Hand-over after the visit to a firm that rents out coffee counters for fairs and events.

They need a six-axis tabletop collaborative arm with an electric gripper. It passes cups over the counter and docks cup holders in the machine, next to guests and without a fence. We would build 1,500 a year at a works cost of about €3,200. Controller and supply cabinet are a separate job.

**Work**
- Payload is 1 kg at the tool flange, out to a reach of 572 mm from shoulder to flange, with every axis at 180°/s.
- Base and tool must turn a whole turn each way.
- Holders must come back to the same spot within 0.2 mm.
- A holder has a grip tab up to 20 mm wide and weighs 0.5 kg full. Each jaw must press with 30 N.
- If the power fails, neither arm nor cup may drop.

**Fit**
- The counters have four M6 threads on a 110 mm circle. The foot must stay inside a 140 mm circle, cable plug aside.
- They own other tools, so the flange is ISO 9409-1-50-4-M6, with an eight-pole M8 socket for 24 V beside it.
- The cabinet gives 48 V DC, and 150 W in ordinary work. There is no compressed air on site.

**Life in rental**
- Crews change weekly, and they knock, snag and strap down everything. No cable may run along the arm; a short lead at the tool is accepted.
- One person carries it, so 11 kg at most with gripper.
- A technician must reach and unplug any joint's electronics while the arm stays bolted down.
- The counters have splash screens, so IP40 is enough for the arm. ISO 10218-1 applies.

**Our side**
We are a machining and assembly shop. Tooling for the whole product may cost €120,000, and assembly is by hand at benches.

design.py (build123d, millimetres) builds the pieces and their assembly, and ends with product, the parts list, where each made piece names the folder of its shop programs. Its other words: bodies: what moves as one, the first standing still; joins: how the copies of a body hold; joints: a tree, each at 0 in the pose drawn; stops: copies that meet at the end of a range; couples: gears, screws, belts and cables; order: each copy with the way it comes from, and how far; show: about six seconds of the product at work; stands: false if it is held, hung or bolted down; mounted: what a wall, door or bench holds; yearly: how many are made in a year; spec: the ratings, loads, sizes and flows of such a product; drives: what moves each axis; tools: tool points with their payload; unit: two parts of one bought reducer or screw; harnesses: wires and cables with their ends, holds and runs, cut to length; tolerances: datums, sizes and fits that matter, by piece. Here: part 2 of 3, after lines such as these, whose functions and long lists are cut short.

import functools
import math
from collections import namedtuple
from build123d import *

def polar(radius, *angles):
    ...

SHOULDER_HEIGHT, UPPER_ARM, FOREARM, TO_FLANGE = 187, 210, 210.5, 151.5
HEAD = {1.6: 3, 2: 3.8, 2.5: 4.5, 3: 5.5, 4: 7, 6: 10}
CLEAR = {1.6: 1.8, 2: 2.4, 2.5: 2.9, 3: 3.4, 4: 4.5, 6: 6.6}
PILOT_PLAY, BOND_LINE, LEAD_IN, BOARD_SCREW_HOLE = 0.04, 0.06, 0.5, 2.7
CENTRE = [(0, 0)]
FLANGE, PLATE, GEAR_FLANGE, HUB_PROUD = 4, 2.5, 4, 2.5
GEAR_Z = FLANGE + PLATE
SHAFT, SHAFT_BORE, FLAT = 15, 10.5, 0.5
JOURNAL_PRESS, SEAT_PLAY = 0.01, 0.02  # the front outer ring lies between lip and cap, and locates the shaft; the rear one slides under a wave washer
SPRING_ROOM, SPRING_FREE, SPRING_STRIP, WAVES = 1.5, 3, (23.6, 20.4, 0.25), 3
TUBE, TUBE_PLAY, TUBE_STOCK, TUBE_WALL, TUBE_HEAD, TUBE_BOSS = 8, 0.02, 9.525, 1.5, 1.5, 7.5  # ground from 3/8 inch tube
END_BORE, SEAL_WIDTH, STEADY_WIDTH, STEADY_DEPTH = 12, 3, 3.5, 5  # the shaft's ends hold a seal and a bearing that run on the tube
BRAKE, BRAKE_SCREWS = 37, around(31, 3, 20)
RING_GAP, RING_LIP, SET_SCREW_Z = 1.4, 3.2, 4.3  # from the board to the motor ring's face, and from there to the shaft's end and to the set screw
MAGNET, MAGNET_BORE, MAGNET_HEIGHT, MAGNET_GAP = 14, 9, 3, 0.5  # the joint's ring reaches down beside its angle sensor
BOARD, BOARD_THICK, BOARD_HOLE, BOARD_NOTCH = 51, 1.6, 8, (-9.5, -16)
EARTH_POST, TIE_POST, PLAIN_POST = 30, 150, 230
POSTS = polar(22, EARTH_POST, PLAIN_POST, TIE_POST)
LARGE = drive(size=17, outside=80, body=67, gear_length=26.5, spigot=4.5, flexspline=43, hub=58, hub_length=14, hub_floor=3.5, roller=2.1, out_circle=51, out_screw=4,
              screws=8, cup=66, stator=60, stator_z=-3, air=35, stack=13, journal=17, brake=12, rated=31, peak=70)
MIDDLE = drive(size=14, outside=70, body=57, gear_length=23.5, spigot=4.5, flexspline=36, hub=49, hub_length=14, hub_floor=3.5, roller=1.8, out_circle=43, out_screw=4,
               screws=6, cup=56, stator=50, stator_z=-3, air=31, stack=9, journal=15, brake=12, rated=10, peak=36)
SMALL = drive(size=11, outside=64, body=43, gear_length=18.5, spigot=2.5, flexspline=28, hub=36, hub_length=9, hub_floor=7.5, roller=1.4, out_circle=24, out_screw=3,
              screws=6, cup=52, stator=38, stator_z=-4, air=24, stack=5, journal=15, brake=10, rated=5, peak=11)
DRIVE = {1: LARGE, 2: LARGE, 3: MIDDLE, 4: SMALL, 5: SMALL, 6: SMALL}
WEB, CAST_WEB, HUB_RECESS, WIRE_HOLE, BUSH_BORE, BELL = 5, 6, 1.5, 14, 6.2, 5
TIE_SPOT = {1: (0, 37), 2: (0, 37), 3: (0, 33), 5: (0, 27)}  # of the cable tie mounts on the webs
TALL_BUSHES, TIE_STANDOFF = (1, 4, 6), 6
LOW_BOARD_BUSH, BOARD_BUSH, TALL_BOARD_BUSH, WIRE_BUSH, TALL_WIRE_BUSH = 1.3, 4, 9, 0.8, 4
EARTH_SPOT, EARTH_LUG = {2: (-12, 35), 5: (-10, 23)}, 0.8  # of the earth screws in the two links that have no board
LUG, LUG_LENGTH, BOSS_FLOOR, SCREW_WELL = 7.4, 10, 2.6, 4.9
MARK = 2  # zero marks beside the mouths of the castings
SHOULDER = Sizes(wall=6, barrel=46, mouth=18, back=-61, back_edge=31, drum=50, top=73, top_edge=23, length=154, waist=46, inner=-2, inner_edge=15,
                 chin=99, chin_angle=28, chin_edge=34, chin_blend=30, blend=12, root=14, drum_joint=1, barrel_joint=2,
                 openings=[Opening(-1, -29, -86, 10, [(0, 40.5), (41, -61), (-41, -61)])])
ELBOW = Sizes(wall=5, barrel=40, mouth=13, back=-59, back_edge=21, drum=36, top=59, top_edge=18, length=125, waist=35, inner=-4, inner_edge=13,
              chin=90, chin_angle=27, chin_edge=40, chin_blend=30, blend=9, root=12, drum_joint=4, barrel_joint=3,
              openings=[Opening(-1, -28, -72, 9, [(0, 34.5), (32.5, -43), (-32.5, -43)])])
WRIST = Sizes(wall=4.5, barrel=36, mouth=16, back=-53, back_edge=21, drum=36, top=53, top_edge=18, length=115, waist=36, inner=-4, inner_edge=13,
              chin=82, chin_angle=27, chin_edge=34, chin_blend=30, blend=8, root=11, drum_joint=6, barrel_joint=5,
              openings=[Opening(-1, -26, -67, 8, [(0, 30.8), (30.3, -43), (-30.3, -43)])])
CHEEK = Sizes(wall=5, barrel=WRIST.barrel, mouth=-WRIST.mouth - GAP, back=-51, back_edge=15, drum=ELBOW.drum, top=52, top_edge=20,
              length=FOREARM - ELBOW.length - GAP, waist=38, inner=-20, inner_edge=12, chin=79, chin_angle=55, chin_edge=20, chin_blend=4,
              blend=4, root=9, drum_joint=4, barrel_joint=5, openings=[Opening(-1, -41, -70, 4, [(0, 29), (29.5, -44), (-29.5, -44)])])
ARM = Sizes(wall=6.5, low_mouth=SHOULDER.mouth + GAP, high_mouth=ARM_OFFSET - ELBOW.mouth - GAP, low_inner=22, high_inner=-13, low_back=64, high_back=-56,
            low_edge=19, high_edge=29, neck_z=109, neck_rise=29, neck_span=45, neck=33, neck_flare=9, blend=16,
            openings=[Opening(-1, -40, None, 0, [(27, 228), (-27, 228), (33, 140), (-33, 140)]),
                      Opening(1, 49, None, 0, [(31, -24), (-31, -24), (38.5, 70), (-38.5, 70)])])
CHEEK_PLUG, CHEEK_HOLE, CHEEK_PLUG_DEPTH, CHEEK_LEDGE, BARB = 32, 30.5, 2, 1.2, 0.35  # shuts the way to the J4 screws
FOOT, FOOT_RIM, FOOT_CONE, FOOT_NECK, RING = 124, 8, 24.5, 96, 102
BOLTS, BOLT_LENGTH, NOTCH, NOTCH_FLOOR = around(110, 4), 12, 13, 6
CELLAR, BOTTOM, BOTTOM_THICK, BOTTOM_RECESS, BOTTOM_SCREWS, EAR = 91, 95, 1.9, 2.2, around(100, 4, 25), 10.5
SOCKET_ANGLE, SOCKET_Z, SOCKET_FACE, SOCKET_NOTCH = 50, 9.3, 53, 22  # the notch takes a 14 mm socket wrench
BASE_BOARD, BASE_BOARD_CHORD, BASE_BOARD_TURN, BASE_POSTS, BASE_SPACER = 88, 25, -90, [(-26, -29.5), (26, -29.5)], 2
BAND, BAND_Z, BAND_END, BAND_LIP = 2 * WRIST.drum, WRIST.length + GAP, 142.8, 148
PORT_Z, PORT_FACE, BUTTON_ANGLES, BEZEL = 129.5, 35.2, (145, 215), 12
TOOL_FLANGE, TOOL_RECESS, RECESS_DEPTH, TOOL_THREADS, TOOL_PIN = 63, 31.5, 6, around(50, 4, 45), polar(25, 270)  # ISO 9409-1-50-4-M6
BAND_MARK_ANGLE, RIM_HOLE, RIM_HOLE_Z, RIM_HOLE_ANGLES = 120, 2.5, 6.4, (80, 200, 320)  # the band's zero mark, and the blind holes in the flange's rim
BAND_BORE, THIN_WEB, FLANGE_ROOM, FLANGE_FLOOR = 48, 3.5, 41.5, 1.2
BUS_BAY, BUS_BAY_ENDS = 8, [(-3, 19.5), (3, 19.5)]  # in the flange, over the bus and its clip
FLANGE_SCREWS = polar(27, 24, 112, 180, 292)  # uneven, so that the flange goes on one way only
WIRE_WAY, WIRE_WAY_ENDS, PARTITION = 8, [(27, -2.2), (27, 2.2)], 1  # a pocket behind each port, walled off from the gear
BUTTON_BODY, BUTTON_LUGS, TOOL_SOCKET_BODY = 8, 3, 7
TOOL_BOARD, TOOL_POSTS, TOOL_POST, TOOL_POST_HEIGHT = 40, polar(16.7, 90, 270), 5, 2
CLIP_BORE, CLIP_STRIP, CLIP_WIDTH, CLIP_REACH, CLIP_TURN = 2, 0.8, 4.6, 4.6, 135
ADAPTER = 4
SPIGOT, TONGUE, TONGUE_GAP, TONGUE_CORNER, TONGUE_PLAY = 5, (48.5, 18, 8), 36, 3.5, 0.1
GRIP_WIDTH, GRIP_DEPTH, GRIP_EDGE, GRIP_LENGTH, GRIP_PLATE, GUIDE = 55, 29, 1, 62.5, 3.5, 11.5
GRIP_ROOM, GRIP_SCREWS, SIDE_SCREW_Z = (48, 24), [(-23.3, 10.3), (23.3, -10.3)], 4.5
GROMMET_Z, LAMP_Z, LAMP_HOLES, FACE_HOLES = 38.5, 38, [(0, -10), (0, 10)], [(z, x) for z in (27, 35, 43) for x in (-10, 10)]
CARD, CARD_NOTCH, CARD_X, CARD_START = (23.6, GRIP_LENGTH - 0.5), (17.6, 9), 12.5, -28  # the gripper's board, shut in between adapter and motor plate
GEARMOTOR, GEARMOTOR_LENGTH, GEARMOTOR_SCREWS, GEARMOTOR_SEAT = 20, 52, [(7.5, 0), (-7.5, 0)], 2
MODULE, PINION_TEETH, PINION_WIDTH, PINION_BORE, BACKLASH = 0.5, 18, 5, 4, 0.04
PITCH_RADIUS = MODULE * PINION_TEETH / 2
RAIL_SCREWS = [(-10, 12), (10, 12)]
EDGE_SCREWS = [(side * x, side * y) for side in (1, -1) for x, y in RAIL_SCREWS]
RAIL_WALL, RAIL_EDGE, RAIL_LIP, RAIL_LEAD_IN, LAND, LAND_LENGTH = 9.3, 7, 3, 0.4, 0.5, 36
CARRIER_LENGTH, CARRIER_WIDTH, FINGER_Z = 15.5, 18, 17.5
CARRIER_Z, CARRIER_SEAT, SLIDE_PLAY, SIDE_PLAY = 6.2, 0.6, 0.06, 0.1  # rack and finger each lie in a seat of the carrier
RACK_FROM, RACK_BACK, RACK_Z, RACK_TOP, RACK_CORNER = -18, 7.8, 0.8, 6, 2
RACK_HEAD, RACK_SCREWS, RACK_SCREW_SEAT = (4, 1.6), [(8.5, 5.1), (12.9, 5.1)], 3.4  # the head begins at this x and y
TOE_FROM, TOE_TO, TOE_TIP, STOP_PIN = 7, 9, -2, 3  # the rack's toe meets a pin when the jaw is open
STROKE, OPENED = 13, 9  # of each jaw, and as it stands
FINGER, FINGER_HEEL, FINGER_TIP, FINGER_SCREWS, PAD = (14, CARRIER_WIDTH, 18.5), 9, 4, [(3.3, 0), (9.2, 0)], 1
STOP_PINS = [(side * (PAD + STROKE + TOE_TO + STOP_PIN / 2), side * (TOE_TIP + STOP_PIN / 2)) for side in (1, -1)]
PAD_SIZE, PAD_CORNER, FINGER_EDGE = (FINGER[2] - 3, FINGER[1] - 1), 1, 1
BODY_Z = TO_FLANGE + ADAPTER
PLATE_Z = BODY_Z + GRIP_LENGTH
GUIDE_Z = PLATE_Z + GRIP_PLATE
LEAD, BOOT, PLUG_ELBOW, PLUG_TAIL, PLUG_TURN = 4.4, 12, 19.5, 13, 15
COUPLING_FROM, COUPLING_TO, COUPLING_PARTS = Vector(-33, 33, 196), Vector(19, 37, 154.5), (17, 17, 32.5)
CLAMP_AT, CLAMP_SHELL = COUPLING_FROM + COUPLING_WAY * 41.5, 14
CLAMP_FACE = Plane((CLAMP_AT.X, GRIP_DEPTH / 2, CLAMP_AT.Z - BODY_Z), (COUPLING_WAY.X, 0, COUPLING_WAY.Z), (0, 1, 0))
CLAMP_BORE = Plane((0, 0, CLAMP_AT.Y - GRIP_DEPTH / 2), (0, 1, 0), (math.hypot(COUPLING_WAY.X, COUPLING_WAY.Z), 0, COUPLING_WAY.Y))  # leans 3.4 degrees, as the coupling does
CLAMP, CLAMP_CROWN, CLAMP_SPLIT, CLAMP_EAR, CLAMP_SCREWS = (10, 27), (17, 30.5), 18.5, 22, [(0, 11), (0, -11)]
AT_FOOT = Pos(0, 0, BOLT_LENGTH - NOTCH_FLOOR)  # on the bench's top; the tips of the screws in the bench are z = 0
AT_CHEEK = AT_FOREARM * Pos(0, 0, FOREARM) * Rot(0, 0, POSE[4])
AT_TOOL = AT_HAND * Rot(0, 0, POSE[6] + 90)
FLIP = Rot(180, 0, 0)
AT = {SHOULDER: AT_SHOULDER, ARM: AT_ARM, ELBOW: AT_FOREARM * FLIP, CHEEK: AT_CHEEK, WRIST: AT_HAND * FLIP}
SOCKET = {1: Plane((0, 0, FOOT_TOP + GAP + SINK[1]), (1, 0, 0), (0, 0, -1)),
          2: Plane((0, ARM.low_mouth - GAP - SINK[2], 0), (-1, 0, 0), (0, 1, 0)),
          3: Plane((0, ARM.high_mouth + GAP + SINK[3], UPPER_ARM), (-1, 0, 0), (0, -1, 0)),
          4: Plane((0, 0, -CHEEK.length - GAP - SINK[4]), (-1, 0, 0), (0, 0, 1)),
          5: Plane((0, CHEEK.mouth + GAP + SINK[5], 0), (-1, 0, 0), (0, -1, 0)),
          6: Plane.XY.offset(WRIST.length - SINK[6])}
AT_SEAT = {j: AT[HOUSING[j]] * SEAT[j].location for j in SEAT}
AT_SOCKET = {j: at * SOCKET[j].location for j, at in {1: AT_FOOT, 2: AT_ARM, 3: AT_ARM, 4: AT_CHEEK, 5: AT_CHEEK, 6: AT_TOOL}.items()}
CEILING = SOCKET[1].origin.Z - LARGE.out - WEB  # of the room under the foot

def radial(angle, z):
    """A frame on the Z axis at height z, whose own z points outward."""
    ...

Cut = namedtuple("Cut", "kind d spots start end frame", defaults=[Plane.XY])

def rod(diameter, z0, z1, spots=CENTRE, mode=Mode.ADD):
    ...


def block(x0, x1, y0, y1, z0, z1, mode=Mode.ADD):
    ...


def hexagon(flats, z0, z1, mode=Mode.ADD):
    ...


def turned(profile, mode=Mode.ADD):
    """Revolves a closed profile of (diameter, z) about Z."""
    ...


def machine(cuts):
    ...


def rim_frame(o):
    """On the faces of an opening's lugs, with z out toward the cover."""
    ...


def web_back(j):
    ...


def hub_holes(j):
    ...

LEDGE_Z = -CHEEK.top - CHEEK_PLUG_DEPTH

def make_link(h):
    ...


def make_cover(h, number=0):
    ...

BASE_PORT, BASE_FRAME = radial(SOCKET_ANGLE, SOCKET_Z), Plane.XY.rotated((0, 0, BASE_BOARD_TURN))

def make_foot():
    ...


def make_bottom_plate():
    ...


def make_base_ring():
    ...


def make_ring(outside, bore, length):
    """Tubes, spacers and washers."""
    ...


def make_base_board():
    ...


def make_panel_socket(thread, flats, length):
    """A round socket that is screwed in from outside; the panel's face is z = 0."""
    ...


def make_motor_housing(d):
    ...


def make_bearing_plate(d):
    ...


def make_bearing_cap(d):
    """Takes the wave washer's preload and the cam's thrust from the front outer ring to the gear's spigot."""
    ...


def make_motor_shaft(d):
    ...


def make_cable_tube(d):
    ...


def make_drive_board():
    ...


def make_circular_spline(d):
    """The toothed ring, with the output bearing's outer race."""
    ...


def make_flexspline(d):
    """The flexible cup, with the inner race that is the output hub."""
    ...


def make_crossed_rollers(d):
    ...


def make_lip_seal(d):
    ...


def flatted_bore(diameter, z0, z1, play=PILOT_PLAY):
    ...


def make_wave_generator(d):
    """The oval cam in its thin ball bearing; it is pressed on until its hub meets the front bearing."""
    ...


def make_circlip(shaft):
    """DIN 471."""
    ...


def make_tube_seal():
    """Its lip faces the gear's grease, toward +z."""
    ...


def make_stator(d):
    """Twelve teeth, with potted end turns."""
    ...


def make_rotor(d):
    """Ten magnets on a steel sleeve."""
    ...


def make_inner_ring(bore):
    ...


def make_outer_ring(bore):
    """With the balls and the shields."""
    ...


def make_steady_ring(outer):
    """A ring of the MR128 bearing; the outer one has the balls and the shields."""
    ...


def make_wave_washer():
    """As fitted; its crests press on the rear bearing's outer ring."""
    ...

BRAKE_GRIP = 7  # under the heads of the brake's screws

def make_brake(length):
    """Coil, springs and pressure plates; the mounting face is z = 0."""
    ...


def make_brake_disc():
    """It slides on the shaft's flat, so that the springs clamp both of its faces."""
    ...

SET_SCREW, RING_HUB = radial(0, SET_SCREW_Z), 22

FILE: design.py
def make_motor_encoder_ring():
    """Two tracks of 32 and 31 pole pairs, whose field dies away within 2 mm; a lip stops on the shaft's end."""
    bore = SHAFT + 0.03
    with BuildPart() as ring:
        turned([(20.5, 0), (34, 0), (34, 2.2), (RING_HUB, 2.2), (RING_HUB, 6.1), (bore + 0.6, 6.1), (bore, 5.8), (bore, RING_LIP),
                (END_BORE + 1, RING_LIP), (END_BORE + 1, RING_LIP - 0.6), (MAGNET + 3, RING_LIP - 0.6), (20.5, 1)])
        with Locations(SET_SCREW):
            rod(2, SHAFT / 2 - FLAT, RING_HUB / 2, mode=Mode.SUBTRACT)
    return ring.part


def make_output_encoder_ring():
    """Sintered NdFeB, magnetised across. With the steel shaft's end behind it, the sensor gets 37 mT along the rim and 110 mT across it.
    A lip of its hub stops on the tube's end, and the hub grips only behind the brittle magnet."""
    bore, face = TUBE - TUBE_PLAY - JOURNAL_PRESS, MAGNET_GAP - RING_GAP
    back = face + MAGNET_HEIGHT
    with BuildPart() as ring:
        turned([(7, -1), (MAGNET_BORE, -1), (MAGNET_BORE, face), (MAGNET, face), (MAGNET, back), (10.5, back), (10.5, 4), (bore + 0.6, 4), (bore, 3.7),
                (bore, back), (TUBE + 0.05, back), (TUBE + 0.05, -0.6), (7, -0.6)])
    return ring.part


def standoff_thread(length):
    """Where its female thread ends."""
    return max(length - 6, 1.5)


def make_standoff(length):
    with BuildPart() as standoff:
        hexagon(4, 0, length)
        rod(2.5, -5, 0)
        rod(2.5, standoff_thread(length), length, mode=Mode.SUBTRACT)
    return standoff.part


def make_wire_bush(height):
    """The bell mouth over which the twisting bus leaves a joint."""
    bore, shank, top = BUSH_BORE, WIRE_HOLE - BOND_LINE, WEB + height
    with BuildPart() as bush:
        turned([(bore, 0.2), (shank - 0.8, 0.2), (shank, 0.6), (shank, WEB), (WIRE_HOLE + 3, WEB), (WIRE_HOLE + 3, top), (bore, top)])
        fillet(bush.edges().filter_by(GeomType.CIRCLE).group_by(Axis.Z)[-1].sort_by(SortBy.RADIUS)[0], BELL)
    return bush.part


def make_board_bush(height):
    """The bell mouth in a board's hole; the board's underside is z = 0."""
    shank, head, top = BOARD_HOLE - 0.1, BOARD_HOLE + 3, BOARD_THICK + height
    with BuildPart() as bush:
        turned([(BUSH_BORE, 0.6), (BUSH_BORE + 0.6, 0), (shank - 0.4, 0), (shank, 0.3), (shank, BOARD_THICK), (head, BOARD_THICK), (head, top), (BUSH_BORE, top)])
        fillet(bush.edges().filter_by(GeomType.CIRCLE).group_by(Axis.Z)[-1].sort_by(SortBy.RADIUS)[0], 2.2)
    return bush.part


def make_o_ring(bore):
    with BuildPart() as ring:
        Torus(bore / 2 + 0.5, 0.5)
    return ring.part


TIE_HEIGHT, TIE_BRIDGE = 4.6, -6.5


def make_tie_mount():
    with BuildPart() as mount:
        block(-2.5, 2.5, TIE_BRIDGE, 2.8, 0, 2)
        block(-2.5, 2.5, TIE_BRIDGE - 3.2, TIE_BRIDGE + 3.2, 0, TIE_HEIGHT)
        block(-3, 3, TIE_BRIDGE - 1.7, TIE_BRIDGE + 1.7, 1, 2.8, Mode.SUBTRACT)
        Hole(CLEAR[2.5] / 2)
    return mount.part


def make_cable_clip():
    """A P-clip; its loop lies along Y."""
    loop = CLIP_BORE / 2 + CLIP_STRIP
    with BuildPart() as clip:
        with BuildSketch(Plane.XZ):
            with Locations((-CLIP_WIDTH / 2, 0)):
                Rectangle(CLIP_REACH + CLIP_WIDTH / 2, 2 * CLIP_STRIP, align=Align.MIN)
            with Locations((CLIP_REACH, loop)):
                Circle(loop)
                Circle(CLIP_BORE / 2, mode=Mode.SUBTRACT)
        extrude(amount=CLIP_WIDTH / 2, both=True)
        Hole(BOARD_SCREW_HOLE / 2)
    return clip.part


def make_cheek_plug():
    """Its short skirt snaps behind a ledge, and ends inside the wall, clear of the bus."""
    skirt, catch = CHEEK_HOLE - 0.1, -CHEEK_LEDGE - 0.1
    with BuildPart() as plug:
        turned([(0, CHEEK_PLUG_DEPTH), (CHEEK_PLUG - 1, CHEEK_PLUG_DEPTH), (CHEEK_PLUG - 0.2, CHEEK_PLUG_DEPTH - 0.4), (CHEEK_PLUG - 0.2, 0), (skirt, 0), (skirt, catch),
                (CHEEK_HOLE + 2 * BARB, catch), (CHEEK_HOLE - 0.3, catch - 0.9), (CHEEK_HOLE - 1.7, catch - 0.9), (CHEEK_HOLE - 1.9, 0.8), (0, 0.8)])
    return plug.part


def make_cap_screw(size, length):
    with BuildPart() as screw:
        turned([(0, -length), (0.76 * size, -length), (size, 0.12 * size - length), (size, 0), (HEAD[size], 0), (HEAD[size], 0.9 * size), (0.9 * HEAD[size], size), (0, size)])
        hexagon({1.6: 1.5, 2: 1.5, 2.5: 2, 3: 2.5, 4: 3, 6: 5}[size], 0.45 * size, size, Mode.SUBTRACT)
    return screw.part


def make_countersunk_screw(size, length):
    with BuildPart() as screw:
        turned([(0, -length), (0.8 * size, -length), (size, 0.1 * size - length), (size, -0.62 * size), (2.24 * size, 0), (0, 0)])
        hexagon(size * 2 / 3, -0.44 * size, 0, Mode.SUBTRACT)
    return screw.part


def make_set_screw(size, length):
    with BuildPart() as screw:
        turned([(0, -length), (0.76 * size, -length), (size, 0.12 * size - length), (size, 0), (0, 0)])
        hexagon(0.45 * size, -0.58 * size, 0, Mode.SUBTRACT)
    return screw.part


def make_dowel(size, length):
    with BuildPart() as dowel:
        rod(size, 0, length)
        chamfer(dowel.edges().filter_by(GeomType.CIRCLE), size / 10)
    return dowel.part


# ================================================================ tool band and flange
BAND_HUB = SOCKET[6].origin.Z + SMALL.out
BAND_WEB, BAND_STEP = BAND_HUB + THIN_WEB, SOCKET[6].origin.Z + GEAR_Z + GEAR_FLANGE + 3.7  # the step clears the heads of the gear's screws
TOOL_BOARD_Z = BAND_WEB + TOOL_POST_HEIGHT
BAND_OUTSIDE = [(BAND - 0.6, BAND_Z), (BAND, BAND_Z + 0.3), (BAND, BAND_LIP - 6), (BAND - 0.6, BAND_LIP - 4.5), (BAND - 6, BAND_LIP)]
FLANGE_SEAT = TOOL_FLANGE + PILOT_PLAY  # F7, since ISO 9409-1 fixes the flange's rim at h8
BAND_ROOM = [(FLANGE_SEAT + 2 * LEAD_IN, BAND_LIP), (FLANGE_SEAT, BAND_LIP - LEAD_IN), (FLANGE_SEAT, BAND_END), (BAND_BORE + 2 * LEAD_IN, BAND_END), (BAND_BORE, BAND_END - LEAD_IN),
             (BAND_BORE, TOOL_BOARD_Z), (WIRE_HOLE, TOOL_BOARD_Z)]
BAND_CUP = [(WIRE_HOLE, BAND_HUB), (SMALL.hub, BAND_HUB), (SMALL.hub, BAND_HUB - HUB_RECESS + LEAD_IN), (SMALL.hub + 2 * LEAD_IN, BAND_HUB - HUB_RECESS),
            (SMALL.body + 1, BAND_HUB - HUB_RECESS), (SMALL.body + 1, BAND_STEP), (SMALL.outside + 1, BAND_STEP), (SMALL.outside + 1, BAND_Z)]
PORT_ANGLES = (0, *BUTTON_ANGLES)
PORTS = [radial(angle, PORT_Z) for angle in PORT_ANGLES]
BAND_CUTS = [*hub_holes(6), Cut("sink", 6.8, SMALL.outputs, BAND_WEB, BAND_HUB),
             Cut("tap", 3, FLANGE_SCREWS, BAND_END, BAND_END - 8), Cut("tap", 2.5, TOOL_POSTS, TOOL_BOARD_Z, BAND_HUB - 1),
             *[Cut("slot", WIRE_WAY, WIRE_WAY_ENDS, BAND_END, BAND_STEP + PARTITION, Plane.XY.rotated((0, 0, angle))) for angle in PORT_ANGLES],
             *[c for port in PORTS for c in (Cut("pocket", BEZEL + 0.4, CENTRE, BAND / 2 + 0.5, PORT_FACE, port), Cut("tap", 8, CENTRE, PORT_FACE, 29, port))],
             Cut("drill", MARK, CENTRE, BAND / 2, BAND / 2 - 0.5, radial(BAND_MARK_ANGLE, BAND_Z + 2.5))]


def make_tool_band():
    with BuildPart() as band:
        turned(BAND_OUTSIDE + BAND_ROOM + BAND_CUP)
        with BuildSketch(Plane.XY.offset(BAND_WEB)):
            Circle(BAND_BORE / 2)
            with Locations(*TOOL_POSTS):
                Circle(TOOL_POST / 2, mode=Mode.SUBTRACT)
        extrude(amount=TOOL_POST_HEIGHT, mode=Mode.SUBTRACT)
        machine(BAND_CUTS)
    return band.part


FLANGE_LENGTH, FLANGE_RIM = TO_FLANGE - BAND_END, TOOL_FLANGE - PILOT_PLAY  # the rim is h8, and sits in the band's lip
FLANGE_OUTSIDE = [(FLANGE_RIM - 2 * LEAD_IN, 0), (FLANGE_RIM, LEAD_IN), (FLANGE_RIM, FLANGE_LENGTH - 0.3), (FLANGE_RIM - 0.6, FLANGE_LENGTH)]
RECESS_Z = FLANGE_LENGTH - RECESS_DEPTH
FLANGE_RECESS = [(TOOL_RECESS + 2 * LEAD_IN, FLANGE_LENGTH), (TOOL_RECESS, FLANGE_LENGTH - LEAD_IN), (TOOL_RECESS, RECESS_Z), (0, RECESS_Z)]
FLANGE_POCKET = [(0, RECESS_Z - FLANGE_FLOOR), (FLANGE_ROOM, RECESS_Z - FLANGE_FLOOR), (FLANGE_ROOM, 0)]
FLANGE_CUTS = [Cut("slot", BUS_BAY, BUS_BAY_ENDS, 0, RECESS_Z - FLANGE_FLOOR), Cut("tap", 6, TOOL_THREADS, FLANGE_LENGTH, -2),
               Cut("ream", 6, TOOL_PIN, FLANGE_LENGTH, FLANGE_LENGTH - 6.2), Cut("pocket", 6, FLANGE_SCREWS, FLANGE_LENGTH, FLANGE_LENGTH - 3.5),
               Cut("drill", CLEAR[3], FLANGE_SCREWS, FLANGE_LENGTH - 3.5, -0.5),
               *[Cut("drill", RIM_HOLE, CENTRE, TOOL_FLANGE / 2, TOOL_FLANGE / 2 - 2, radial(angle, RIM_HOLE_Z)) for angle in RIM_HOLE_ANGLES]]


def make_tool_flange():
    with BuildPart() as flange:
        turned(FLANGE_OUTSIDE + FLANGE_RECESS + FLANGE_POCKET)
        machine(FLANGE_CUTS)
    return flange.part


def make_tool_board():
    with BuildPart() as board:
        rod(TOOL_BOARD, 0, BOARD_THICK)
        Hole(BOARD_HOLE / 2)
        with Locations(*TOOL_POSTS):
            Hole(BOARD_SCREW_HOLE / 2)
    return board.part


def make_button():
    with BuildPart() as button:
        turned([(0, -BUTTON_BODY), (7, -BUTTON_BODY), (7, -5), (8, -5), (8, 0), (BEZEL, 0), (BEZEL, 1.4), (BEZEL - 1.5, 2.2), (8, 2.2), (8, 1.4), (7.2, 1.4), (7, 2.8), (0, 3)])
        for y in (-1.5, 1.5):
            block(-0.8, 0.8, y - 0.15, y + 0.15, -BUTTON_BODY, -BUTTON_BODY - BUTTON_LUGS)
    return button.part


# ================================================================ gripper
SIDES = [radial(angle, SIDE_SCREW_Z) for angle in (0, 180)]
ADAPTER_OUTSIDE = [(TOOL_RECESS - 1, -SPIGOT), (TOOL_RECESS - PILOT_PLAY, LEAD_IN - SPIGOT), (TOOL_RECESS - PILOT_PLAY, 0), (TOOL_FLANGE - 0.6, 0), (TOOL_FLANGE, 0.3), (TOOL_FLANGE, ADAPTER)]
ADAPTER_CUTS = [Cut("drill", CLEAR[6], TOOL_THREADS, ADAPTER, -0.5), Cut("sink", 13.6, TOOL_THREADS, ADAPTER, 0), Cut("ream", 6.02, TOOL_PIN, ADAPTER, -0.5),
                *[Cut("tap", 3, CENTRE, TONGUE[0] / 2, 16.5, radial(angle, ADAPTER + SIDE_SCREW_Z)) for angle in (0, 180)]]


def tongue_outline(play=0):
    with BuildSketch() as outline:
        RectangleRounded(TONGUE[0] + play, TONGUE[1] + play, TONGUE_CORNER + play / 2)
    return outline.sketch


def make_gripper_adapter():
    with BuildPart() as adapter:
        turned([(0, -SPIGOT), *ADAPTER_OUTSIDE, (0, ADAPTER)])
        extrude(tongue_outline(), ADAPTER + TONGUE[2])
        block(-TONGUE_GAP / 2, TONGUE_GAP / 2, -TONGUE[1], TONGUE[1], ADAPTER, ADAPTER + TONGUE[2], Mode.SUBTRACT)
        machine(ADAPTER_CUTS)
    return adapter.part


def gripper_outline():
    with BuildSketch() as outline:
        Rectangle(GRIP_WIDTH, GRIP_DEPTH)
        chamfer(outline.vertices(), GRIP_EDGE)
    return outline.sketch


def gripper_section():
    """The extruded section, with a boss in each corner and a slot for the board."""
    with BuildSketch() as section:
        add(gripper_outline())
        with BuildSketch(mode=Mode.SUBTRACT) as room:
            Rectangle(*GRIP_ROOM)
            with GridLocations(*GRIP_ROOM, 2, 2):
                RectangleRounded(8, 10, 3, mode=Mode.SUBTRACT)
            with Locations((CARD_X + BOARD_THICK / 2, 0)), GridLocations(BOARD_THICK + 1.8, GRIP_ROOM[1], 2, 2):
                RectangleRounded(1.6, 2.6, 0.5, mode=Mode.SUBTRACT)
    return section.sketch


BODY_CUTS = [Cut("tap", 3, GRIP_SCREWS, GRIP_LENGTH, GRIP_LENGTH - 8),
             *[c for side in SIDES for c in (Cut("drill", CLEAR[3], CENTRE, GRIP_WIDTH / 2, 23.5, side), Cut("sink", 6.8, CENTRE, GRIP_WIDTH / 2, 0, side))],
             Cut("drill", 7, CENTRE, GRIP_WIDTH / 2, 23.5, radial(0, GROMMET_Z)), Cut("drill", 3.1, CENTRE, GRIP_WIDTH / 2, 23.5, radial(180, LAMP_Z)),
             Cut("tap", 2.5, LAMP_HOLES, GRIP_WIDTH / 2, 23.5, radial(180, LAMP_Z)), Cut("tap", 2.5, FACE_HOLES, GRIP_DEPTH / 2, 11, radial(90, 0)),
             Cut("tap", 2.5, CLAMP_SCREWS, 0, -3.5, CLAMP_FACE)]


def make_gripper_body():
    with BuildPart() as body:
        extrude(gripper_section(), GRIP_LENGTH)
        extrude(tongue_outline(TONGUE_PLAY), TONGUE[2] + 0.5, mode=Mode.SUBTRACT)
        machine(BODY_CUTS)
    return body.part


LAND_TOP = GRIP_PLATE + LAND
MOTOR_PLATE_CUTS = [Cut("ream", 8, CENTRE, LAND_TOP, -0.5), Cut("ream", STOP_PIN + 0.02, STOP_PINS, GRIP_PLATE, -0.5), Cut("tap", 1.6, EDGE_SCREWS, GRIP_PLATE, -0.8),
                    Cut("counterbore", 4.3, GEARMOTOR_SCREWS, LAND_TOP, GEARMOTOR_SEAT), Cut("drill", CLEAR[2], GEARMOTOR_SCREWS, GEARMOTOR_SEAT, -0.5),
                    Cut("drill", CLEAR[3], GRIP_SCREWS, GRIP_PLATE, -0.5), Cut("sink", 6.8, GRIP_SCREWS, GRIP_PLATE, 0)]


def land_outline():
    with BuildSketch() as outline:
        RectangleRounded(LAND_LENGTH, 2 * RAIL_WALL, 2)
    return outline.sketch


def make_gripper_motor_plate():
    with BuildPart() as plate:
        extrude(gripper_outline(), GRIP_PLATE)
        extrude(land_outline(), LAND_TOP)
        machine(MOTOR_PLATE_CUTS)
    return plate.part


LIP_Z, RAIL_SCREW_SEAT = GUIDE - RAIL_LIP, GUIDE - 2
RAIL_CUTS = [Cut("counterbore", 3.3, RAIL_SCREWS, GUIDE, RAIL_SCREW_SEAT), Cut("drill", CLEAR[1.6], RAIL_SCREWS, RAIL_SCREW_SEAT, -0.5)]


def rail_outline(stock=0):
    with BuildSketch() as outline:
        add(gripper_outline())
        split(bisect_by=Plane.ZX.offset(RAIL_EDGE - stock))
    return outline.sketch


def make_guide_rail():
    """Its lip is hardened, and ground on three sides."""
    with BuildPart() as rail:
        extrude(rail_outline(), GUIDE)
        block(-GRIP_WIDTH, GRIP_WIDTH, 0, RAIL_WALL, 0, LIP_Z, Mode.SUBTRACT)
        chamfer(rail.edges().group_by(Axis.Y)[0].sort_by(Axis.Z)[-1], RAIL_LEAD_IN)
        machine(RAIL_CUTS)
    return rail.part


RACK_SEAT, CARRIER_TOP = CARRIER_Z + CARRIER_SEAT, FINGER_Z + CARRIER_SEAT
RACK_SEAT_SIDES, FINGER_STOP = (TOE_TIP - SIDE_PLAY, RACK_BACK), FINGER[0] + 0.1
GROOVE_ROOT, GROOVE_FLANKS = RAIL_EDGE - SIDE_PLAY / 2, (LIP_Z - SLIDE_PLAY / 2, GUIDE + SLIDE_PLAY / 2)
CARRIER_CUTS = [Cut("tap", 2.5, FINGER_SCREWS, FINGER_Z, FINGER_Z - 5), Cut("tap", 1.6, RACK_SCREWS, RACK_SEAT, RACK_SEAT + 3.5)]


def carrier_outline():
    with BuildSketch() as outline:
        Rectangle(CARRIER_LENGTH, CARRIER_WIDTH, align=(Align.MIN, Align.CENTER))
        chamfer(outline.vertices(), LEAD_IN)
    return outline.sketch


def make_jaw_carrier():
    """Its grooves are greased. The rack's back bears on the side of its seat, which sets the mesh."""
    with BuildPart() as carrier:
        extrude(Pos(0, 0, CARRIER_Z) * carrier_outline(), CARRIER_TOP - CARRIER_Z)
        for side in (1, -1):
            block(0, CARRIER_LENGTH, side * GROOVE_ROOT, side * CARRIER_WIDTH, *GROOVE_FLANKS, Mode.SUBTRACT)
        block(0, CARRIER_LENGTH, *RACK_SEAT_SIDES, CARRIER_Z, RACK_SEAT, Mode.SUBTRACT)
        block(0, FINGER_STOP, -CARRIER_WIDTH, CARRIER_WIDTH, FINGER_Z, CARRIER_TOP, Mode.SUBTRACT)
        machine(CARRIER_CUTS)
    return carrier.part


RACK_TIPS = PITCH_RADIUS - MODULE
RACK_CUTS = [Cut("counterbore", 3.3, RACK_SCREWS, RACK_Z, RACK_SCREW_SEAT), Cut("drill", CLEAR[1.6], RACK_SCREWS, RACK_SCREW_SEAT, RACK_SEAT + 0.5)]
RACK_GAPS = [k * math.pi * MODULE - OPENED - PAD for k in range(-4, 8)]  # one gap stands on the pinion's centre line


def rack_outline():
    """The toothed bar, its head and the toe."""
    roots = [(TOE_FROM, RACK_TIPS), (TOE_TO, RACK_HEAD[1])]
    with BuildSketch() as outline:
        Polygon((RACK_FROM, RACK_TIPS), roots[0], (TOE_FROM, TOE_TIP), (TOE_TO, TOE_TIP), roots[1], (CARRIER_LENGTH, RACK_HEAD[1]),
                (CARRIER_LENGTH, RACK_BACK), (RACK_FROM, RACK_BACK), align=None)
        fillet([outline.vertices().sort_by_distance((*root, 0))[0] for root in roots], RACK_CORNER)
    return outline.sketch


def make_jaw_rack():
    flank, half = math.tan(math.radians(20)), math.pi * MODULE / 4 + BACKLASH / 2
    with BuildPart() as rack:
        extrude(Pos(0, 0, RACK_Z) * rack_outline(), RACK_SEAT - RACK_Z)
        block(RACK_FROM, RACK_HEAD[0], 0, RACK_BACK, RACK_TOP, RACK_SEAT, Mode.SUBTRACT)
        with BuildSketch():
            with Locations(*[(x, PITCH_RADIUS) for x in RACK_GAPS]):
                Polygon(*[(side * (half - y * MODULE * flank), y * MODULE) for side, y in ((-1, -1.25), (1, -1.25), (1, 1.25), (-1, 1.25))], align=None)
        extrude(amount=RACK_SEAT, mode=Mode.SUBTRACT)
        machine(RACK_CUTS)
    return rack.part


def make_pinion():
    base, root, tip = PITCH_RADIUS * math.cos(math.radians(20)), PITCH_RADIUS - 1.25 * MODULE, PITCH_RADIUS + MODULE

    def involute(radius):
        angle = math.acos(min(base / radius, 1))
        return math.tan(angle) - angle

    def flank(radius, side):
        return polar(radius, side * math.degrees((math.pi * MODULE / 2 - BACKLASH) / (2 * PITCH_RADIUS) + involute(PITCH_RADIUS) - involute(radius)))[0]

    with BuildSketch() as tooth:
        with BuildLine():
            for side in (1, -1):
                Line((0, 0), flank(base, side))
                Spline(*[flank(base + (tip - base) * k / 4, side) for k in range(5)])
            ThreePointArc(flank(tip, 1), (tip, 0), flank(tip, -1))
        make_face()
    with BuildPart() as pinion:
        with BuildSketch():
            Circle(root)
            with PolarLocations(0, PINION_TEETH):
                add(tooth.sketch)
        extrude(amount=PINION_WIDTH)
        flatted_bore(PINION_BORE, 0, PINION_WIDTH)
    return pinion.part


FINGER_OUTLINE = [(0, 0), (FINGER[0], 0), (FINGER[0], FINGER_HEEL), (FINGER_TIP, FINGER[2]), (0, FINGER[2])]
FINGER_CUTS = [Cut("counterbore", 5, FINGER_SCREWS, FINGER[2], 4), Cut("drill", CLEAR[2.5], FINGER_SCREWS, 4, -0.5)]


def make_finger():
    with BuildPart() as finger:
        with BuildSketch(Plane.XZ):
            Polygon(*FINGER_OUTLINE, align=None)
        extrude(amount=FINGER[1] / 2, both=True)
        chamfer(finger.edges().filter_by(Plane.XZ).sort_by(Axis.X)[-4:], FINGER_EDGE)
        machine(FINGER_CUTS)
    return finger.part


def make_finger_pad():
    with BuildPart() as pad:
        with BuildSketch():
            RectangleRounded(*PAD_SIZE, PAD_CORNER)
        extrude(amount=PAD)
    return pad.part


def make_gripper_board():
    """Its plugs lie in the notch, at the body's open end."""
    with BuildPart() as board:
        with BuildSketch():
            with Locations((0, CARD_START)):
                Rectangle(*CARD, align=(Align.CENTER, Align.MIN))
                RectangleRounded(CARD_NOTCH[0], 2 * CARD_NOTCH[1], 1, mode=Mode.SUBTRACT)
        extrude(amount=BOARD_THICK)
    return board.part


def make_gearmotor():
    """Gearbox, motor, encoder and brake in a row."""
    with BuildPart() as motor:
        turned([(4.1, 2), (7.98, 2), (7.98, 0), (GEARMOTOR, 0), (GEARMOTOR, -17), (GEARMOTOR - 3, -17), (GEARMOTOR - 3, -GEARMOTOR_LENGTH), (0, -GEARMOTOR_LENGTH), (0, -6.1), (4.1, -6.1)])
        rod(2, 0, -4, GEARMOTOR_SCREWS, Mode.SUBTRACT)
    return motor.part


def make_gearmotor_shaft():
    with BuildPart() as shaft:
        rod(PINION_BORE, -6, GRIP_PLATE + RACK_Z + PINION_WIDTH)
        block(PINION_BORE / 2 - FLAT, 3, -3, 3, GRIP_PLATE + RACK_Z, 10, Mode.SUBTRACT)
    return shaft.part


def make_lamp():
    with BuildPart() as lamp:
        turned([(0, -2), (3.8, -2), (3.8, 0), (3, 0), (3, 3.4), (2, 4.1), (0, 4.3)])
    return lamp.part


def make_grommet():
    with BuildPart() as grommet:
        turned([(LEAD, -5), (6.6, -5), (8.2, -3.6), (7, -3.6), (7, 0), (9, 0), (9, 1.2), (6, 4), (LEAD, 4)])
    return grommet.part


def make_plug_nut():
    """The M8 plug's nut; z = 0 is the band's face."""
    with BuildPart() as nut:
        turned([(0, 1.5), (6, 1.5), (6, 6.4), (9.5, 6.4), (9.5, 12), (0, 12)])
    return nut.part


def make_angled_plug():
    with BuildPart() as plug:
        turned([(0, 12), (9, 12), (12, 15), (12, PLUG_ELBOW + 5), (9, PLUG_ELBOW + 7), (0, PLUG_ELBOW + 7)])
        with Locations(Plane.YZ), Locations((0, PLUG_ELBOW, PLUG_TAIL / 2)):
            Cone(4.8, 3.6, PLUG_TAIL)
    return plug.part


def make_coupling_half(length):
    """A moulded M12 cable connector; its cable leaves at z = 0."""
    with BuildPart() as half:
        turned([(0, BOOT), (LEAD, BOOT), (LEAD, 0), (8, 0), (10, 0.25 * length), (14, 0.55 * length), (14, length), (0, length)])
    return half.part


def make_coupling_nut():
    length = COUPLING_PARTS[1]
    with BuildPart() as nut:
        turned([(0, 0), (13, 0), (15, 1), (15, 6), (13, 6.5), (13, 8), (15, 8.5), (15, length - 1), (13, length), (0, length)])
    return nut.part


SADDLE_CUTS = [Cut("pocket", CLAMP_SHELL, CENTRE, -8, 8, CLAMP_BORE), Cut("drill", CLEAR[2.5], CLAMP_SCREWS, CLAMP_SPLIT, -0.5)]
COUPLING_CAP_CUTS = [Cut("slot", CLAMP_SHELL, [(0, 0), (0, -20)], -8, 8, CLAMP_BORE), Cut("drill", CLEAR[2.5], CLAMP_SCREWS, CLAMP_EAR, CLAMP_SPLIT - 0.5)]


def make_coupling_saddle():
    width, length = CLAMP
    with BuildPart() as saddle:
        block(-width / 2, width / 2, -length / 2, length / 2, 0, CLAMP_SPLIT)
        chamfer(saddle.edges().filter_by(Axis.Z), GRIP_EDGE)
        machine(SADDLE_CUTS)
    return saddle.part


def make_coupling_cap():
    """Its screws go on through the saddle into the gripper's body."""
    (width, length), (crown, top) = CLAMP, CLAMP_CROWN
    with BuildPart() as cap:
        block(-width / 2, width / 2, -length / 2, length / 2, CLAMP_SPLIT, CLAMP_EAR)
        chamfer(cap.edges().filter_by(Axis.Z), GRIP_EDGE)
        block(-width / 2, width / 2, -crown / 2, crown / 2, CLAMP_SPLIT, top)
        chamfer(cap.edges().group_by(Axis.Z)[-1], GRIP_EDGE)
        machine(COUPLING_CAP_CUTS)
    return cap.part


def make_tag():
    with BuildPart() as tag:
        rod(LEAD + 0.8, -5, 5)
        block(0, 17, -0.3, 0.3, -5, 5)
        Hole(LEAD / 2)
    return tag.part


# ================================================================ where the copies stand
JOINTS = tuple(DRIVE)
LINK_HUBS = {j: DRIVE[j] for j in JOINTS[:-1]}  # the band's thin web on J6 has sunk screws, a short dowel and no bush
AT_BODY, AT_PLATE, AT_GUIDE = (AT_TOOL * Pos(0, 0, z) for z in (BODY_Z, PLATE_Z, GUIDE_Z))

AT_RAILS = [AT_GUIDE * Rot(0, 0, angle) for angle in (0, 180)]
AT_JAWS = [at * Pos(OPENED + PAD, 0) for at in AT_RAILS]
AT_PORTS = [AT_TOOL * port.location * Pos(0, 0, PORT_FACE) for port in PORTS]
AT_PLUG = AT_PORTS[0] * Rot(0, 0, PLUG_TURN - 90)
AT_INLET = AT_FOOT * BASE_PORT.location * Pos(0, 0, SOCKET_FACE)
AT_GROMMET = AT_BODY * radial(0, GROMMET_Z).location * Pos(0, 0, GRIP_WIDTH / 2)
AT_LAMP = AT_BODY * radial(180, LAMP_Z).location * Pos(0, 0, GRIP_ROOM[0] / 2)
AT_CARD = AT_BODY * Plane((CARD_X, 0, (GRIP_LENGTH - CARD[1]) / 2 - CARD_START), (0, 1, 0), (1, 0, 0)).location
AT_COUPLING = AT_TOOL * Plane(COUPLING_FROM, z_dir=COUPLING_TO - COUPLING_FROM).location
AT_CLAMP = AT_BODY * CLAMP_FACE.location
AT_TAG = AT_TOOL * Plane((31.5, 35.5, 146.5), (0.5, 0.2, 1), (1, -0.3, -0.44)).location
OVER = Rot(0, 180, 0)
AT_BASE_BOARD, AT_TOOL_BOARD = AT_FOOT * BASE_FRAME.location * Pos(0, 0, CEILING - BASE_SPACER), AT_TOOL * Pos(0, 0, TOOL_BOARD_Z)
AT_CLIP = AT_TOOL_BOARD * Pos(*TOOL_POSTS[0], BOARD_THICK) * Rot(0, 0, CLIP_TURN)
AT_EARTH = {j: AT_SOCKET[j] * Pos(*spot, DRIVE[j].out + WEB) for j, spot in EARTH_SPOT.items()}
# The bus is tied on both sides of each joint: under a screw of the drive board, and in the link on the hub.
AT_TIE_POST = {j: AT_SEAT[j] * Pos(*POSTS[-1], d.board - BOARD_THICK) * Rot(0, 0, TIE_POST - 90) * OVER for j, d in DRIVE.items()}
RAISED_TIES = [f"board {j}" for j in TALL_BUSHES]
AT_TIE = {**{f"board {j}": at * Pos(0, 0, TIE_STANDOFF * (j in TALL_BUSHES)) for j, at in AT_TIE_POST.items()},
          **{f"hub {j}": AT_SOCKET[j] * Pos(*TIE_SPOT[j], web_back(j)) for j in (2, 3, 5, 1)}, "hub 6": AT_CLIP}
LOW_TIES = [tie for tie in AT_TIE if tie not in (*RAISED_TIES, "hub 6")]
ON_HUB = {1: "Foot", 2: "Upper arm", 3: "Upper arm", 4: "Forearm", 5: "Forearm", 6: "Tool band"}
COVERS = {"Shoulder cover": (SHOULDER, 0), "Upper arm high cover": (ARM, 0), "Upper arm low cover": (ARM, 1), "Elbow cover": (ELBOW, 0), "Forearm cover": (CHEEK, 0), "Wrist cover": (WRIST, 0)}


def in_drives(d, piece, z=0):
    return [AT_SEAT[j] * Pos(0, 0, z) * piece for j in JOINTS if DRIVE[j] is d]


def on_outputs(d, piece, z=0):
    return [AT_SOCKET[j] * Pos(0, 0, z) * piece for j in JOINTS if DRIVE[j] is d]


if __name__ == "__main__":
    screw = functools.cache(make_cap_screw)
    inner_ring, outer_ring, dowel = functools.cache(make_inner_ring), functools.cache(make_outer_ring), make_dowel(3, 8)
    brake, standoff = functools.cache(make_brake), functools.cache(make_standoff)
    wave_washer, brake_disc, motor_ring, output_ring = make_wave_washer(), make_brake_disc(), make_motor_encoder_ring(), make_output_encoder_ring()
    drive_board, tie_mount, button, rack, finger, pad = make_drive_board(), make_tie_mount(), make_button(), make_jaw_rack(), make_finger(), make_finger_pad()
    short_spacer, rail, carrier = make_ring(5, BOARD_SCREW_HOLE, BASE_SPACER), make_guide_rail(), make_jaw_carrier()
    adapter_screw, sunk_screw, band_screw = make_countersunk_screw(6, 12), make_countersunk_screw(3, 10), make_countersunk_screw(3, 8)
    wire_bush, board_bush = functools.cache(make_wire_bush), functools.cache(make_board_bush)
    circlip, steady_ring, tube_seal, set_screw = functools.cache(make_circlip), functools.cache(make_steady_ring), make_tube_seal(), make_set_screw(2, 3)
    assembly = Compound(children=[
        AT_FOOT * make_foot(),  # Foot-1
        AT_FOOT * Pos(0, 0, FOOT_CONE) * make_base_ring(),  # Base ring-1
        AT_FOOT * Pos(0, 0, BOTTOM_RECESS - BOTTOM_THICK) * make_bottom_plate(),  # Bottom plate-1
        *[AT_FOOT * Pos(*spot, BOTTOM_RECESS - BOTTOM_THICK + 0.04) * FLIP * sunk_screw for spot in BOTTOM_SCREWS],  # Bottom screw
        *[AT_FOOT * Pos(*spot, NOTCH_FLOOR) * screw(6, BOLT_LENGTH) for spot in BOLTS],  # Bench screw
        AT_INLET * make_panel_socket(12, 14, 7),  # Base socket-1
        AT_BASE_BOARD * OVER * make_base_board(),  # Base board-1
        *[AT_BASE_BOARD * Pos(*spot) * short_spacer for spot in BASE_POSTS],  # Short spacer
        *[AT_BASE_BOARD * Pos(*spot, -BOARD_THICK) * FLIP * screw(2.5, 8) for spot in BASE_POSTS],  # Base board screw
        AT[SHOULDER] * make_link(SHOULDER),  # Shoulder housing-1
        AT[ARM] * make_link(ARM),  # Upper arm-1
        AT[ELBOW] * make_link(ELBOW),  # Elbow housing-1
        AT[CHEEK] * make_link(CHEEK),  # Forearm-1
        AT[WRIST] * make_link(WRIST),  # Wrist housing-1
        AT[SHOULDER] * make_cover(SHOULDER),  # Shoulder cover-1
        AT[ARM] * make_cover(ARM),  # Upper arm high cover-1
        AT[ARM] * make_cover(ARM, 1),  # Upper arm low cover-1
        AT[ELBOW] * make_cover(ELBOW),  # Elbow cover-1
        AT[CHEEK] * make_cover(CHEEK),  # Forearm cover-1
        AT[WRIST] * make_cover(WRIST),  # Wrist cover-1
        *[AT[h] * rim_frame(h.openings[k]).location * Pos(*spot, BOSS_FLOOR) * screw(2.5, 8) for h, k in COVERS.values() for spot in h.openings[k].screws],  # Cover screw
        AT_CHEEK * Pos(0, 0, LEDGE_Z) * make_cheek_plug(),  # Blanking cap-1
        *[at * tie_mount for at in AT_TIE.values() if at is not AT_CLIP],  # Tie mount
        *[AT_TIE[tie] * Pos(0, 0, 2) * screw(2.5, 8) for tie in LOW_TIES],  # Tie mount screw
        *[AT_TIE_POST[j] * standoff(TIE_STANDOFF) for j in TALL_BUSHES],  # Tie standoff
        *[AT_TIE[tie] * Pos(0, 0, 2) * screw(2.5, 6) for tie in RAISED_TIES],  # Raised tie screw
        *[at * Pos(0, 0, EARTH_LUG) * screw(3, 6) for at in AT_EARTH.values()],  # Earth screw
        *in_drives(LARGE, make_motor_housing(LARGE)),  # Motor housing 17
        *in_drives(LARGE, make_bearing_plate(LARGE)),  # Bearing plate 17
        *in_drives(LARGE, make_bearing_cap(LARGE), LARGE.dish),  # Bearing cap 17
        *in_drives(LARGE, make_motor_shaft(LARGE)),  # Motor shaft 17
        *in_drives(LARGE, make_stator(LARGE)),  # Stator 17
        *in_drives(LARGE, make_rotor(LARGE)),  # Rotor 17
        *in_drives(LARGE, inner_ring(LARGE.journal), LARGE.front),  # Front bearing inner ring 17
        *in_drives(LARGE, outer_ring(LARGE.journal), LARGE.front),  # Front bearing outer ring 17
        *in_drives(LARGE, make_o_ring(LARGE.body - 4), GEAR_Z + 0.4),  # Gear O ring 17
        *in_drives(LARGE, make_circular_spline(LARGE)),  # Circular spline 17
        *in_drives(LARGE, make_lip_seal(LARGE)),  # Lip seal 17
        *in_drives(LARGE, make_wave_generator(LARGE)),  # Wave generator 17
        *in_drives(LARGE, make_crossed_rollers(LARGE)),  # Crossed roller bearing 17
        *on_outputs(LARGE, make_flexspline(LARGE)),  # Flexspline 17
        *on_outputs(LARGE, make_cable_tube(LARGE)),  # Cable tube 17
        *in_drives(LARGE, brake(LARGE.brake), LARGE.back),  # Brake 17
        *in_drives(LARGE, brake_disc, LARGE.back),  # Brake disc 17
        *in_drives(MIDDLE, make_motor_housing(MIDDLE)),  # Motor housing 14
        *in_drives(MIDDLE, make_bearing_plate(MIDDLE)),  # Bearing plate 14
        *in_drives(MIDDLE, make_bearing_cap(MIDDLE), MIDDLE.dish),  # Bearing cap 14
        *in_drives(MIDDLE, make_motor_shaft(MIDDLE)),  # Motor shaft 14
        *in_drives(MIDDLE, make_stator(MIDDLE)),  # Stator 14
        *in_drives(MIDDLE, make_rotor(MIDDLE)),  # Rotor 14
        *in_drives(MIDDLE, inner_ring(MIDDLE.journal), MIDDLE.front),  # Front bearing inner ring 14
        *in_drives(MIDDLE, outer_ring(MIDDLE.journal), MIDDLE.front),  # Front bearing outer ring 14
        *in_drives(MIDDLE, make_o_ring(MIDDLE.body - 4), GEAR_Z + 0.4),  # Gear O ring 14
        *in_drives(MIDDLE, make_circular_spline(MIDDLE)),  # Circular spline 14
        *in_drives(MIDDLE, make_lip_seal(MIDDLE)),  # Lip seal 14
        *in_drives(MIDDLE, make_wave_generator(MIDDLE)),  # Wave generator 14
        *in_drives(MIDDLE, make_crossed_rollers(MIDDLE)),  # Crossed roller bearing 14
        *on_outputs(MIDDLE, make_flexspline(MIDDLE)),  # Flexspline 14
        *on_outputs(MIDDLE, make_cable_tube(MIDDLE)),  # Cable tube 14
        *in_drives(MIDDLE, brake(MIDDLE.brake), MIDDLE.back),  # Brake 14
        *in_drives(MIDDLE, brake_disc, MIDDLE.back),  # Brake disc 14
        *in_drives(SMALL, make_motor_housing(SMALL)),  # Motor housing 11
        *in_drives(SMALL, make_bearing_plate(SMALL)),  # Bearing plate 11
        *in_drives(SMALL, make_bearing_cap(SMALL), SMALL.dish),  # Bearing cap 11
        *in_drives(SMALL, make_motor_shaft(SMALL)),  # Motor shaft 11
        *in_drives(SMALL, make_stator(SMALL)),  # Stator 11
        *in_drives(SMALL, make_rotor(SMALL)),  # Rotor 11
        *in_drives(SMALL, inner_ring(SMALL.journal), SMALL.front),  # Front bearing inner ring 11
        *in_drives(SMALL, outer_ring(SMALL.journal), SMALL.front),  # Front bearing outer ring 11
        *in_drives(SMALL, make_o_ring(SMALL.body - 4), GEAR_Z + 0.4),  # Gear O ring 11
        *in_drives(SMALL, make_circular_spline(SMALL)),  # Circular spline 11
        *in_drives(SMALL, make_lip_seal(SMALL)),  # Lip seal 11
        *in_drives(SMALL, make_wave_generator(SMALL)),  # Wave generator 11
        *in_drives(SMALL, make_crossed_rollers(SMALL)),  # Crossed roller bearing 11
        *on_outputs(SMALL, make_flexspline(SMALL)),  # Flexspline 11
        *on_outputs(SMALL, make_cable_tube(SMALL)),  # Cable tube 11
        *in_drives(SMALL, brake(SMALL.brake), SMALL.back),  # Brake 11
        *in_drives(SMALL, brake_disc, SMALL.back),  # Brake disc 11
        *[AT_SEAT[j] * Pos(0, 0, d.back + SPRING_ROOM) * inner_ring(SHAFT) for j, d in DRIVE.items()],  # Rear bearing inner ring
        *[AT_SEAT[j] * Pos(0, 0, d.back + SPRING_ROOM) * outer_ring(SHAFT) for j, d in DRIVE.items()],  # Rear bearing outer ring
        *[AT_SEAT[j] * Pos(0, 0, d.back) * wave_washer for j, d in DRIVE.items()],  # Wave washer
        *[AT_SEAT[j] * Pos(*spot, d.back - BRAKE_GRIP) * FLIP * screw(2.5, 12) for j, d in DRIVE.items() for spot in BRAKE_SCREWS],  # Brake screw
        *[AT_SEAT[j] * Pos(0, 0, d.groove) * circlip(d.journal) for j, d in DRIVE.items() if d is LARGE],  # Large circlip
        *[AT_SEAT[j] * Pos(0, 0, d.groove) * circlip(d.journal) for j, d in DRIVE.items() if d is not LARGE],  # Small circlip
        *[AT_SEAT[j] * Pos(0, 0, d.tip - SEAL_WIDTH - 0.3) * tube_seal for j, d in DRIVE.items()],  # Tube seal
        *[AT_SEAT[j] * Pos(0, 0, d.shaft_end + STEADY_DEPTH - STEADY_WIDTH) * steady_ring(True) for j, d in DRIVE.items()],  # Tube bearing outer ring
        *[AT_SOCKET[j] * Pos(0, 0, d.shaft_end + STEADY_DEPTH - STEADY_WIDTH) * steady_ring(False) for j, d in DRIVE.items()],  # Tube bearing inner ring
        *[AT_SEAT[j] * Pos(0, 0, d.rings) * motor_ring for j, d in DRIVE.items()],  # Motor encoder ring
        *[AT_SEAT[j] * Pos(SHAFT / 2 - FLAT + 3, 0, d.rings) * SET_SCREW.location * set_screw for j, d in DRIVE.items()],  # Ring set screw
        *[AT_SOCKET[j] * Pos(0, 0, d.rings) * output_ring for j, d in DRIVE.items()],  # Output encoder ring
        *[AT_SEAT[j] * Pos(*spot, d.back) * FLIP * standoff(d.post) for j, d in DRIVE.items() if d is not SMALL for spot in POSTS],  # Long standoff
        *[AT_SEAT[j] * Pos(*spot, d.back) * FLIP * standoff(d.post) for j, d in DRIVE.items() if d is SMALL for spot in POSTS],  # Short standoff
        *[AT_SEAT[j] * Pos(0, 0, d.board) * OVER * drive_board for j, d in DRIVE.items()],  # Drive board
        *[AT_SEAT[j] * Pos(*spot, d.board - BOARD_THICK) * FLIP * screw(2.5, 6) for j, d in DRIVE.items() for spot in POSTS[:-1]],  # Board screw
        *[AT_SEAT[j] * Pos(*spot, GEAR_Z + GEAR_FLANGE) * screw(3, 10) for j, d in DRIVE.items() for spot in d.gear_screws],  # Gear screw
        *[AT_SEAT[j] * Pos(*spot, GEAR_Z + GEAR_FLANGE) * screw(3, 16) for j, d in DRIVE.items() for spot in d.mounts],  # Drive screw
        *[AT_SOCKET[j] * Pos(*spot, d.out + WEB) * screw(4, 12) for j, d in DRIVE.items() if d is not SMALL for spot in d.outputs],  # Large hub screw
        *[AT_SOCKET[j] * Pos(*spot, d.out + WEB) * screw(3, 10) for j, d in LINK_HUBS.items() if d is SMALL for spot in d.outputs],  # Small hub screw
        *[AT_SOCKET[j] * Pos(*d.dowel[0], d.out - 4) * dowel for j, d in LINK_HUBS.items()],  # Hub dowel
        *[AT_SOCKET[j] * Pos(0, 0, d.out) * wire_bush(WIRE_BUSH) for j, d in LINK_HUBS.items() if j not in TALL_BUSHES],  # Wire bush
        *[AT_SOCKET[j] * Pos(0, 0, d.out) * wire_bush(TALL_WIRE_BUSH) for j, d in LINK_HUBS.items() if j in TALL_BUSHES],  # Tall wire bush
        *[AT_SEAT[j] * Pos(0, 0, d.board) * OVER * board_bush(BOARD_BUSH) for j, d in DRIVE.items() if j not in TALL_BUSHES],  # Board bush
        *[AT_SEAT[j] * Pos(0, 0, DRIVE[j].board) * OVER * board_bush(TALL_BOARD_BUSH) for j in TALL_BUSHES],  # Tall board bush
        AT_TOOL * make_tool_band(),  # Tool band-1
        AT_PORTS[0] * make_panel_socket(8, 10, TOOL_SOCKET_BODY),  # Tool socket-1
        *[at * button for at in AT_PORTS[1:]],  # Button
        *[AT_TOOL * Pos(*spot, BAND_WEB - 0.04) * band_screw for spot in SMALL.outputs],  # Band screw
        AT_TOOL * Pos(*SMALL.dowel[0], BAND_HUB - 3) * make_dowel(3, 6),  # Band dowel-1
        AT_TOOL_BOARD * make_tool_board(),  # Tool board-1
        AT_TOOL_BOARD * board_bush(LOW_BOARD_BUSH),  # Low board bush-1
        AT_CLIP * make_cable_clip(),  # Cable clip-1
        AT_CLIP * Pos(0, 0, 2 * CLIP_STRIP) * screw(2.5, 8),  # Clip screw-1
        AT_TOOL_BOARD * Pos(*TOOL_POSTS[1], BOARD_THICK) * screw(2.5, 6),  # Tool board screw-1
        AT_TOOL * Pos(0, 0, BAND_END) * make_tool_flange(),  # Tool flange-1
        *[AT_TOOL * Pos(*spot, TO_FLANGE - 3.5) * screw(3, 12) for spot in FLANGE_SCREWS],  # Flange screw
        AT_TOOL * Pos(*TOOL_PIN[0], TO_FLANGE - 6.1) * make_dowel(6, 10),  # Flange dowel-1
        AT_TOOL * Pos(0, 0, TO_FLANGE) * make_gripper_adapter(),  # Gripper adapter-1
        *[AT_BODY * Pos(*spot, -0.08) * adapter_screw for spot in TOOL_THREADS],  # Adapter screw
        AT_BODY * make_gripper_body(),  # Gripper body-1
        *[AT_BODY * side.location * Pos(0, 0, GRIP_WIDTH / 2 - 0.04) * sunk_screw for side in SIDES],  # Side screw
        AT_CARD * make_gripper_board(),  # Gripper board-1
        AT_LAMP * make_lamp(),  # Lamp-1
        AT_GROMMET * make_grommet(),  # Grommet-1
        AT_PLATE * make_gripper_motor_plate(),  # Gripper motor plate-1
        AT_PLATE * make_gearmotor(),  # Gearmotor-1
        AT_PLATE * Rot(0, 0, 90) * make_gearmotor_shaft(),  # Gearmotor shaft-1
        *[AT_PLATE * Pos(*spot, GEARMOTOR_SEAT) * screw(2, 5) for spot in GEARMOTOR_SCREWS],  # Gearmotor screw
        AT_GUIDE * Pos(0, 0, RACK_Z) * Rot(0, 0, 90) * make_pinion(),  # Pinion-1
        *[AT_PLATE * Pos(*spot, 0.1) * dowel for spot in STOP_PINS],  # Stop pin
        *[AT_GUIDE * Pos(*spot, -0.04) * sunk_screw for spot in GRIP_SCREWS],  # Motor plate screw
        *[at * rail for at in AT_RAILS],  # Guide rail
        *[AT_GUIDE * Pos(*spot, RAIL_SCREW_SEAT) * screw(1.6, 12) for spot in EDGE_SCREWS],  # Edge screw
        *[at * carrier for at in AT_JAWS],  # Jaw carrier
        *[at * rack for at in AT_JAWS],  # Jaw rack
        *[at * Pos(*spot, RACK_SCREW_SEAT) * FLIP * screw(1.6, 6) for at in AT_JAWS for spot in RACK_SCREWS],  # Rack screw
        *[at * Pos(0, 0, FINGER_Z) * finger for at in AT_JAWS],  # Finger
        *[at * Pos(0, 0, FINGER_Z + FINGER[2] / 2 + 1) * Rot(0, -90, 0) * pad for at in AT_JAWS],  # Finger pad
        *[at * Pos(*spot, FINGER_Z + 4) * screw(2.5, 8) for at in AT_JAWS for spot in FINGER_SCREWS],  # Finger screw
        AT_PLUG * make_plug_nut(),  # Plug nut-1
        AT_PLUG * make_angled_plug(),  # Angled plug-1
        AT_COUPLING * make_coupling_half(COUPLING_PARTS[0]),  # Coupling plug-1
        AT_COUPLING * Pos(0, 0, COUPLING_PARTS[0]) * make_coupling_nut(),  # Coupling nut-1
        AT_COUPLING * Pos(0, 0, sum(COUPLING_PARTS)) * FLIP * make_coupling_half(COUPLING_PARTS[2]),  # Coupling socket-1
        AT_CLAMP * make_coupling_saddle(),  # Coupling saddle-1
        AT_CLAMP * make_coupling_cap(),  # Coupling cap-1
        *[AT_CLAMP * Pos(*spot, CLAMP_EAR) * screw(2.5, 25) for spot in CLAMP_SCREWS],  # Coupling screw
        AT_TAG * make_tag(),  # Cable tag-1
    ])


# ================================================================ the product
def copies(piece, count, first=1):
    return [f"{piece}-{first + k}" for k in range(count)]


def sized(piece, j):
    """Joint j's copy of a piece that comes in the drives' three sizes."""
    return f"{piece} {DRIVE[j].size}-{sum(DRIVE[k] is DRIVE[j] for k in JOINTS if k <= j)}"


def each(piece, count, j):
    return copies(piece, count, count * (j - 1) + 1)


def standoffs(j):
    return each("Long standoff", 3, j) if j <= 3 else each("Short standoff", 3, j - 3)


def hub_screws(j):
    return each("Large hub screw", 6, j) if j <= 3 else each("Small hub screw", 6, j - 3) if j in LINK_HUBS else copies("Band screw", 6)


def drive_screws(j):
    return copies("Drive screw", DRIVE[j].screws, 1 + sum(DRIVE[k].screws for k in JOINTS if k < j))


def cover_screws(name):
    counts = [len(h.openings[k].screws) for h, k in COVERS.values()]
    place = list(COVERS).index(name)
    return copies("Cover screw", counts[place], 1 + sum(counts[:place]))


def covered(name):
    return [f"{name}-1", *cover_screws(name)]
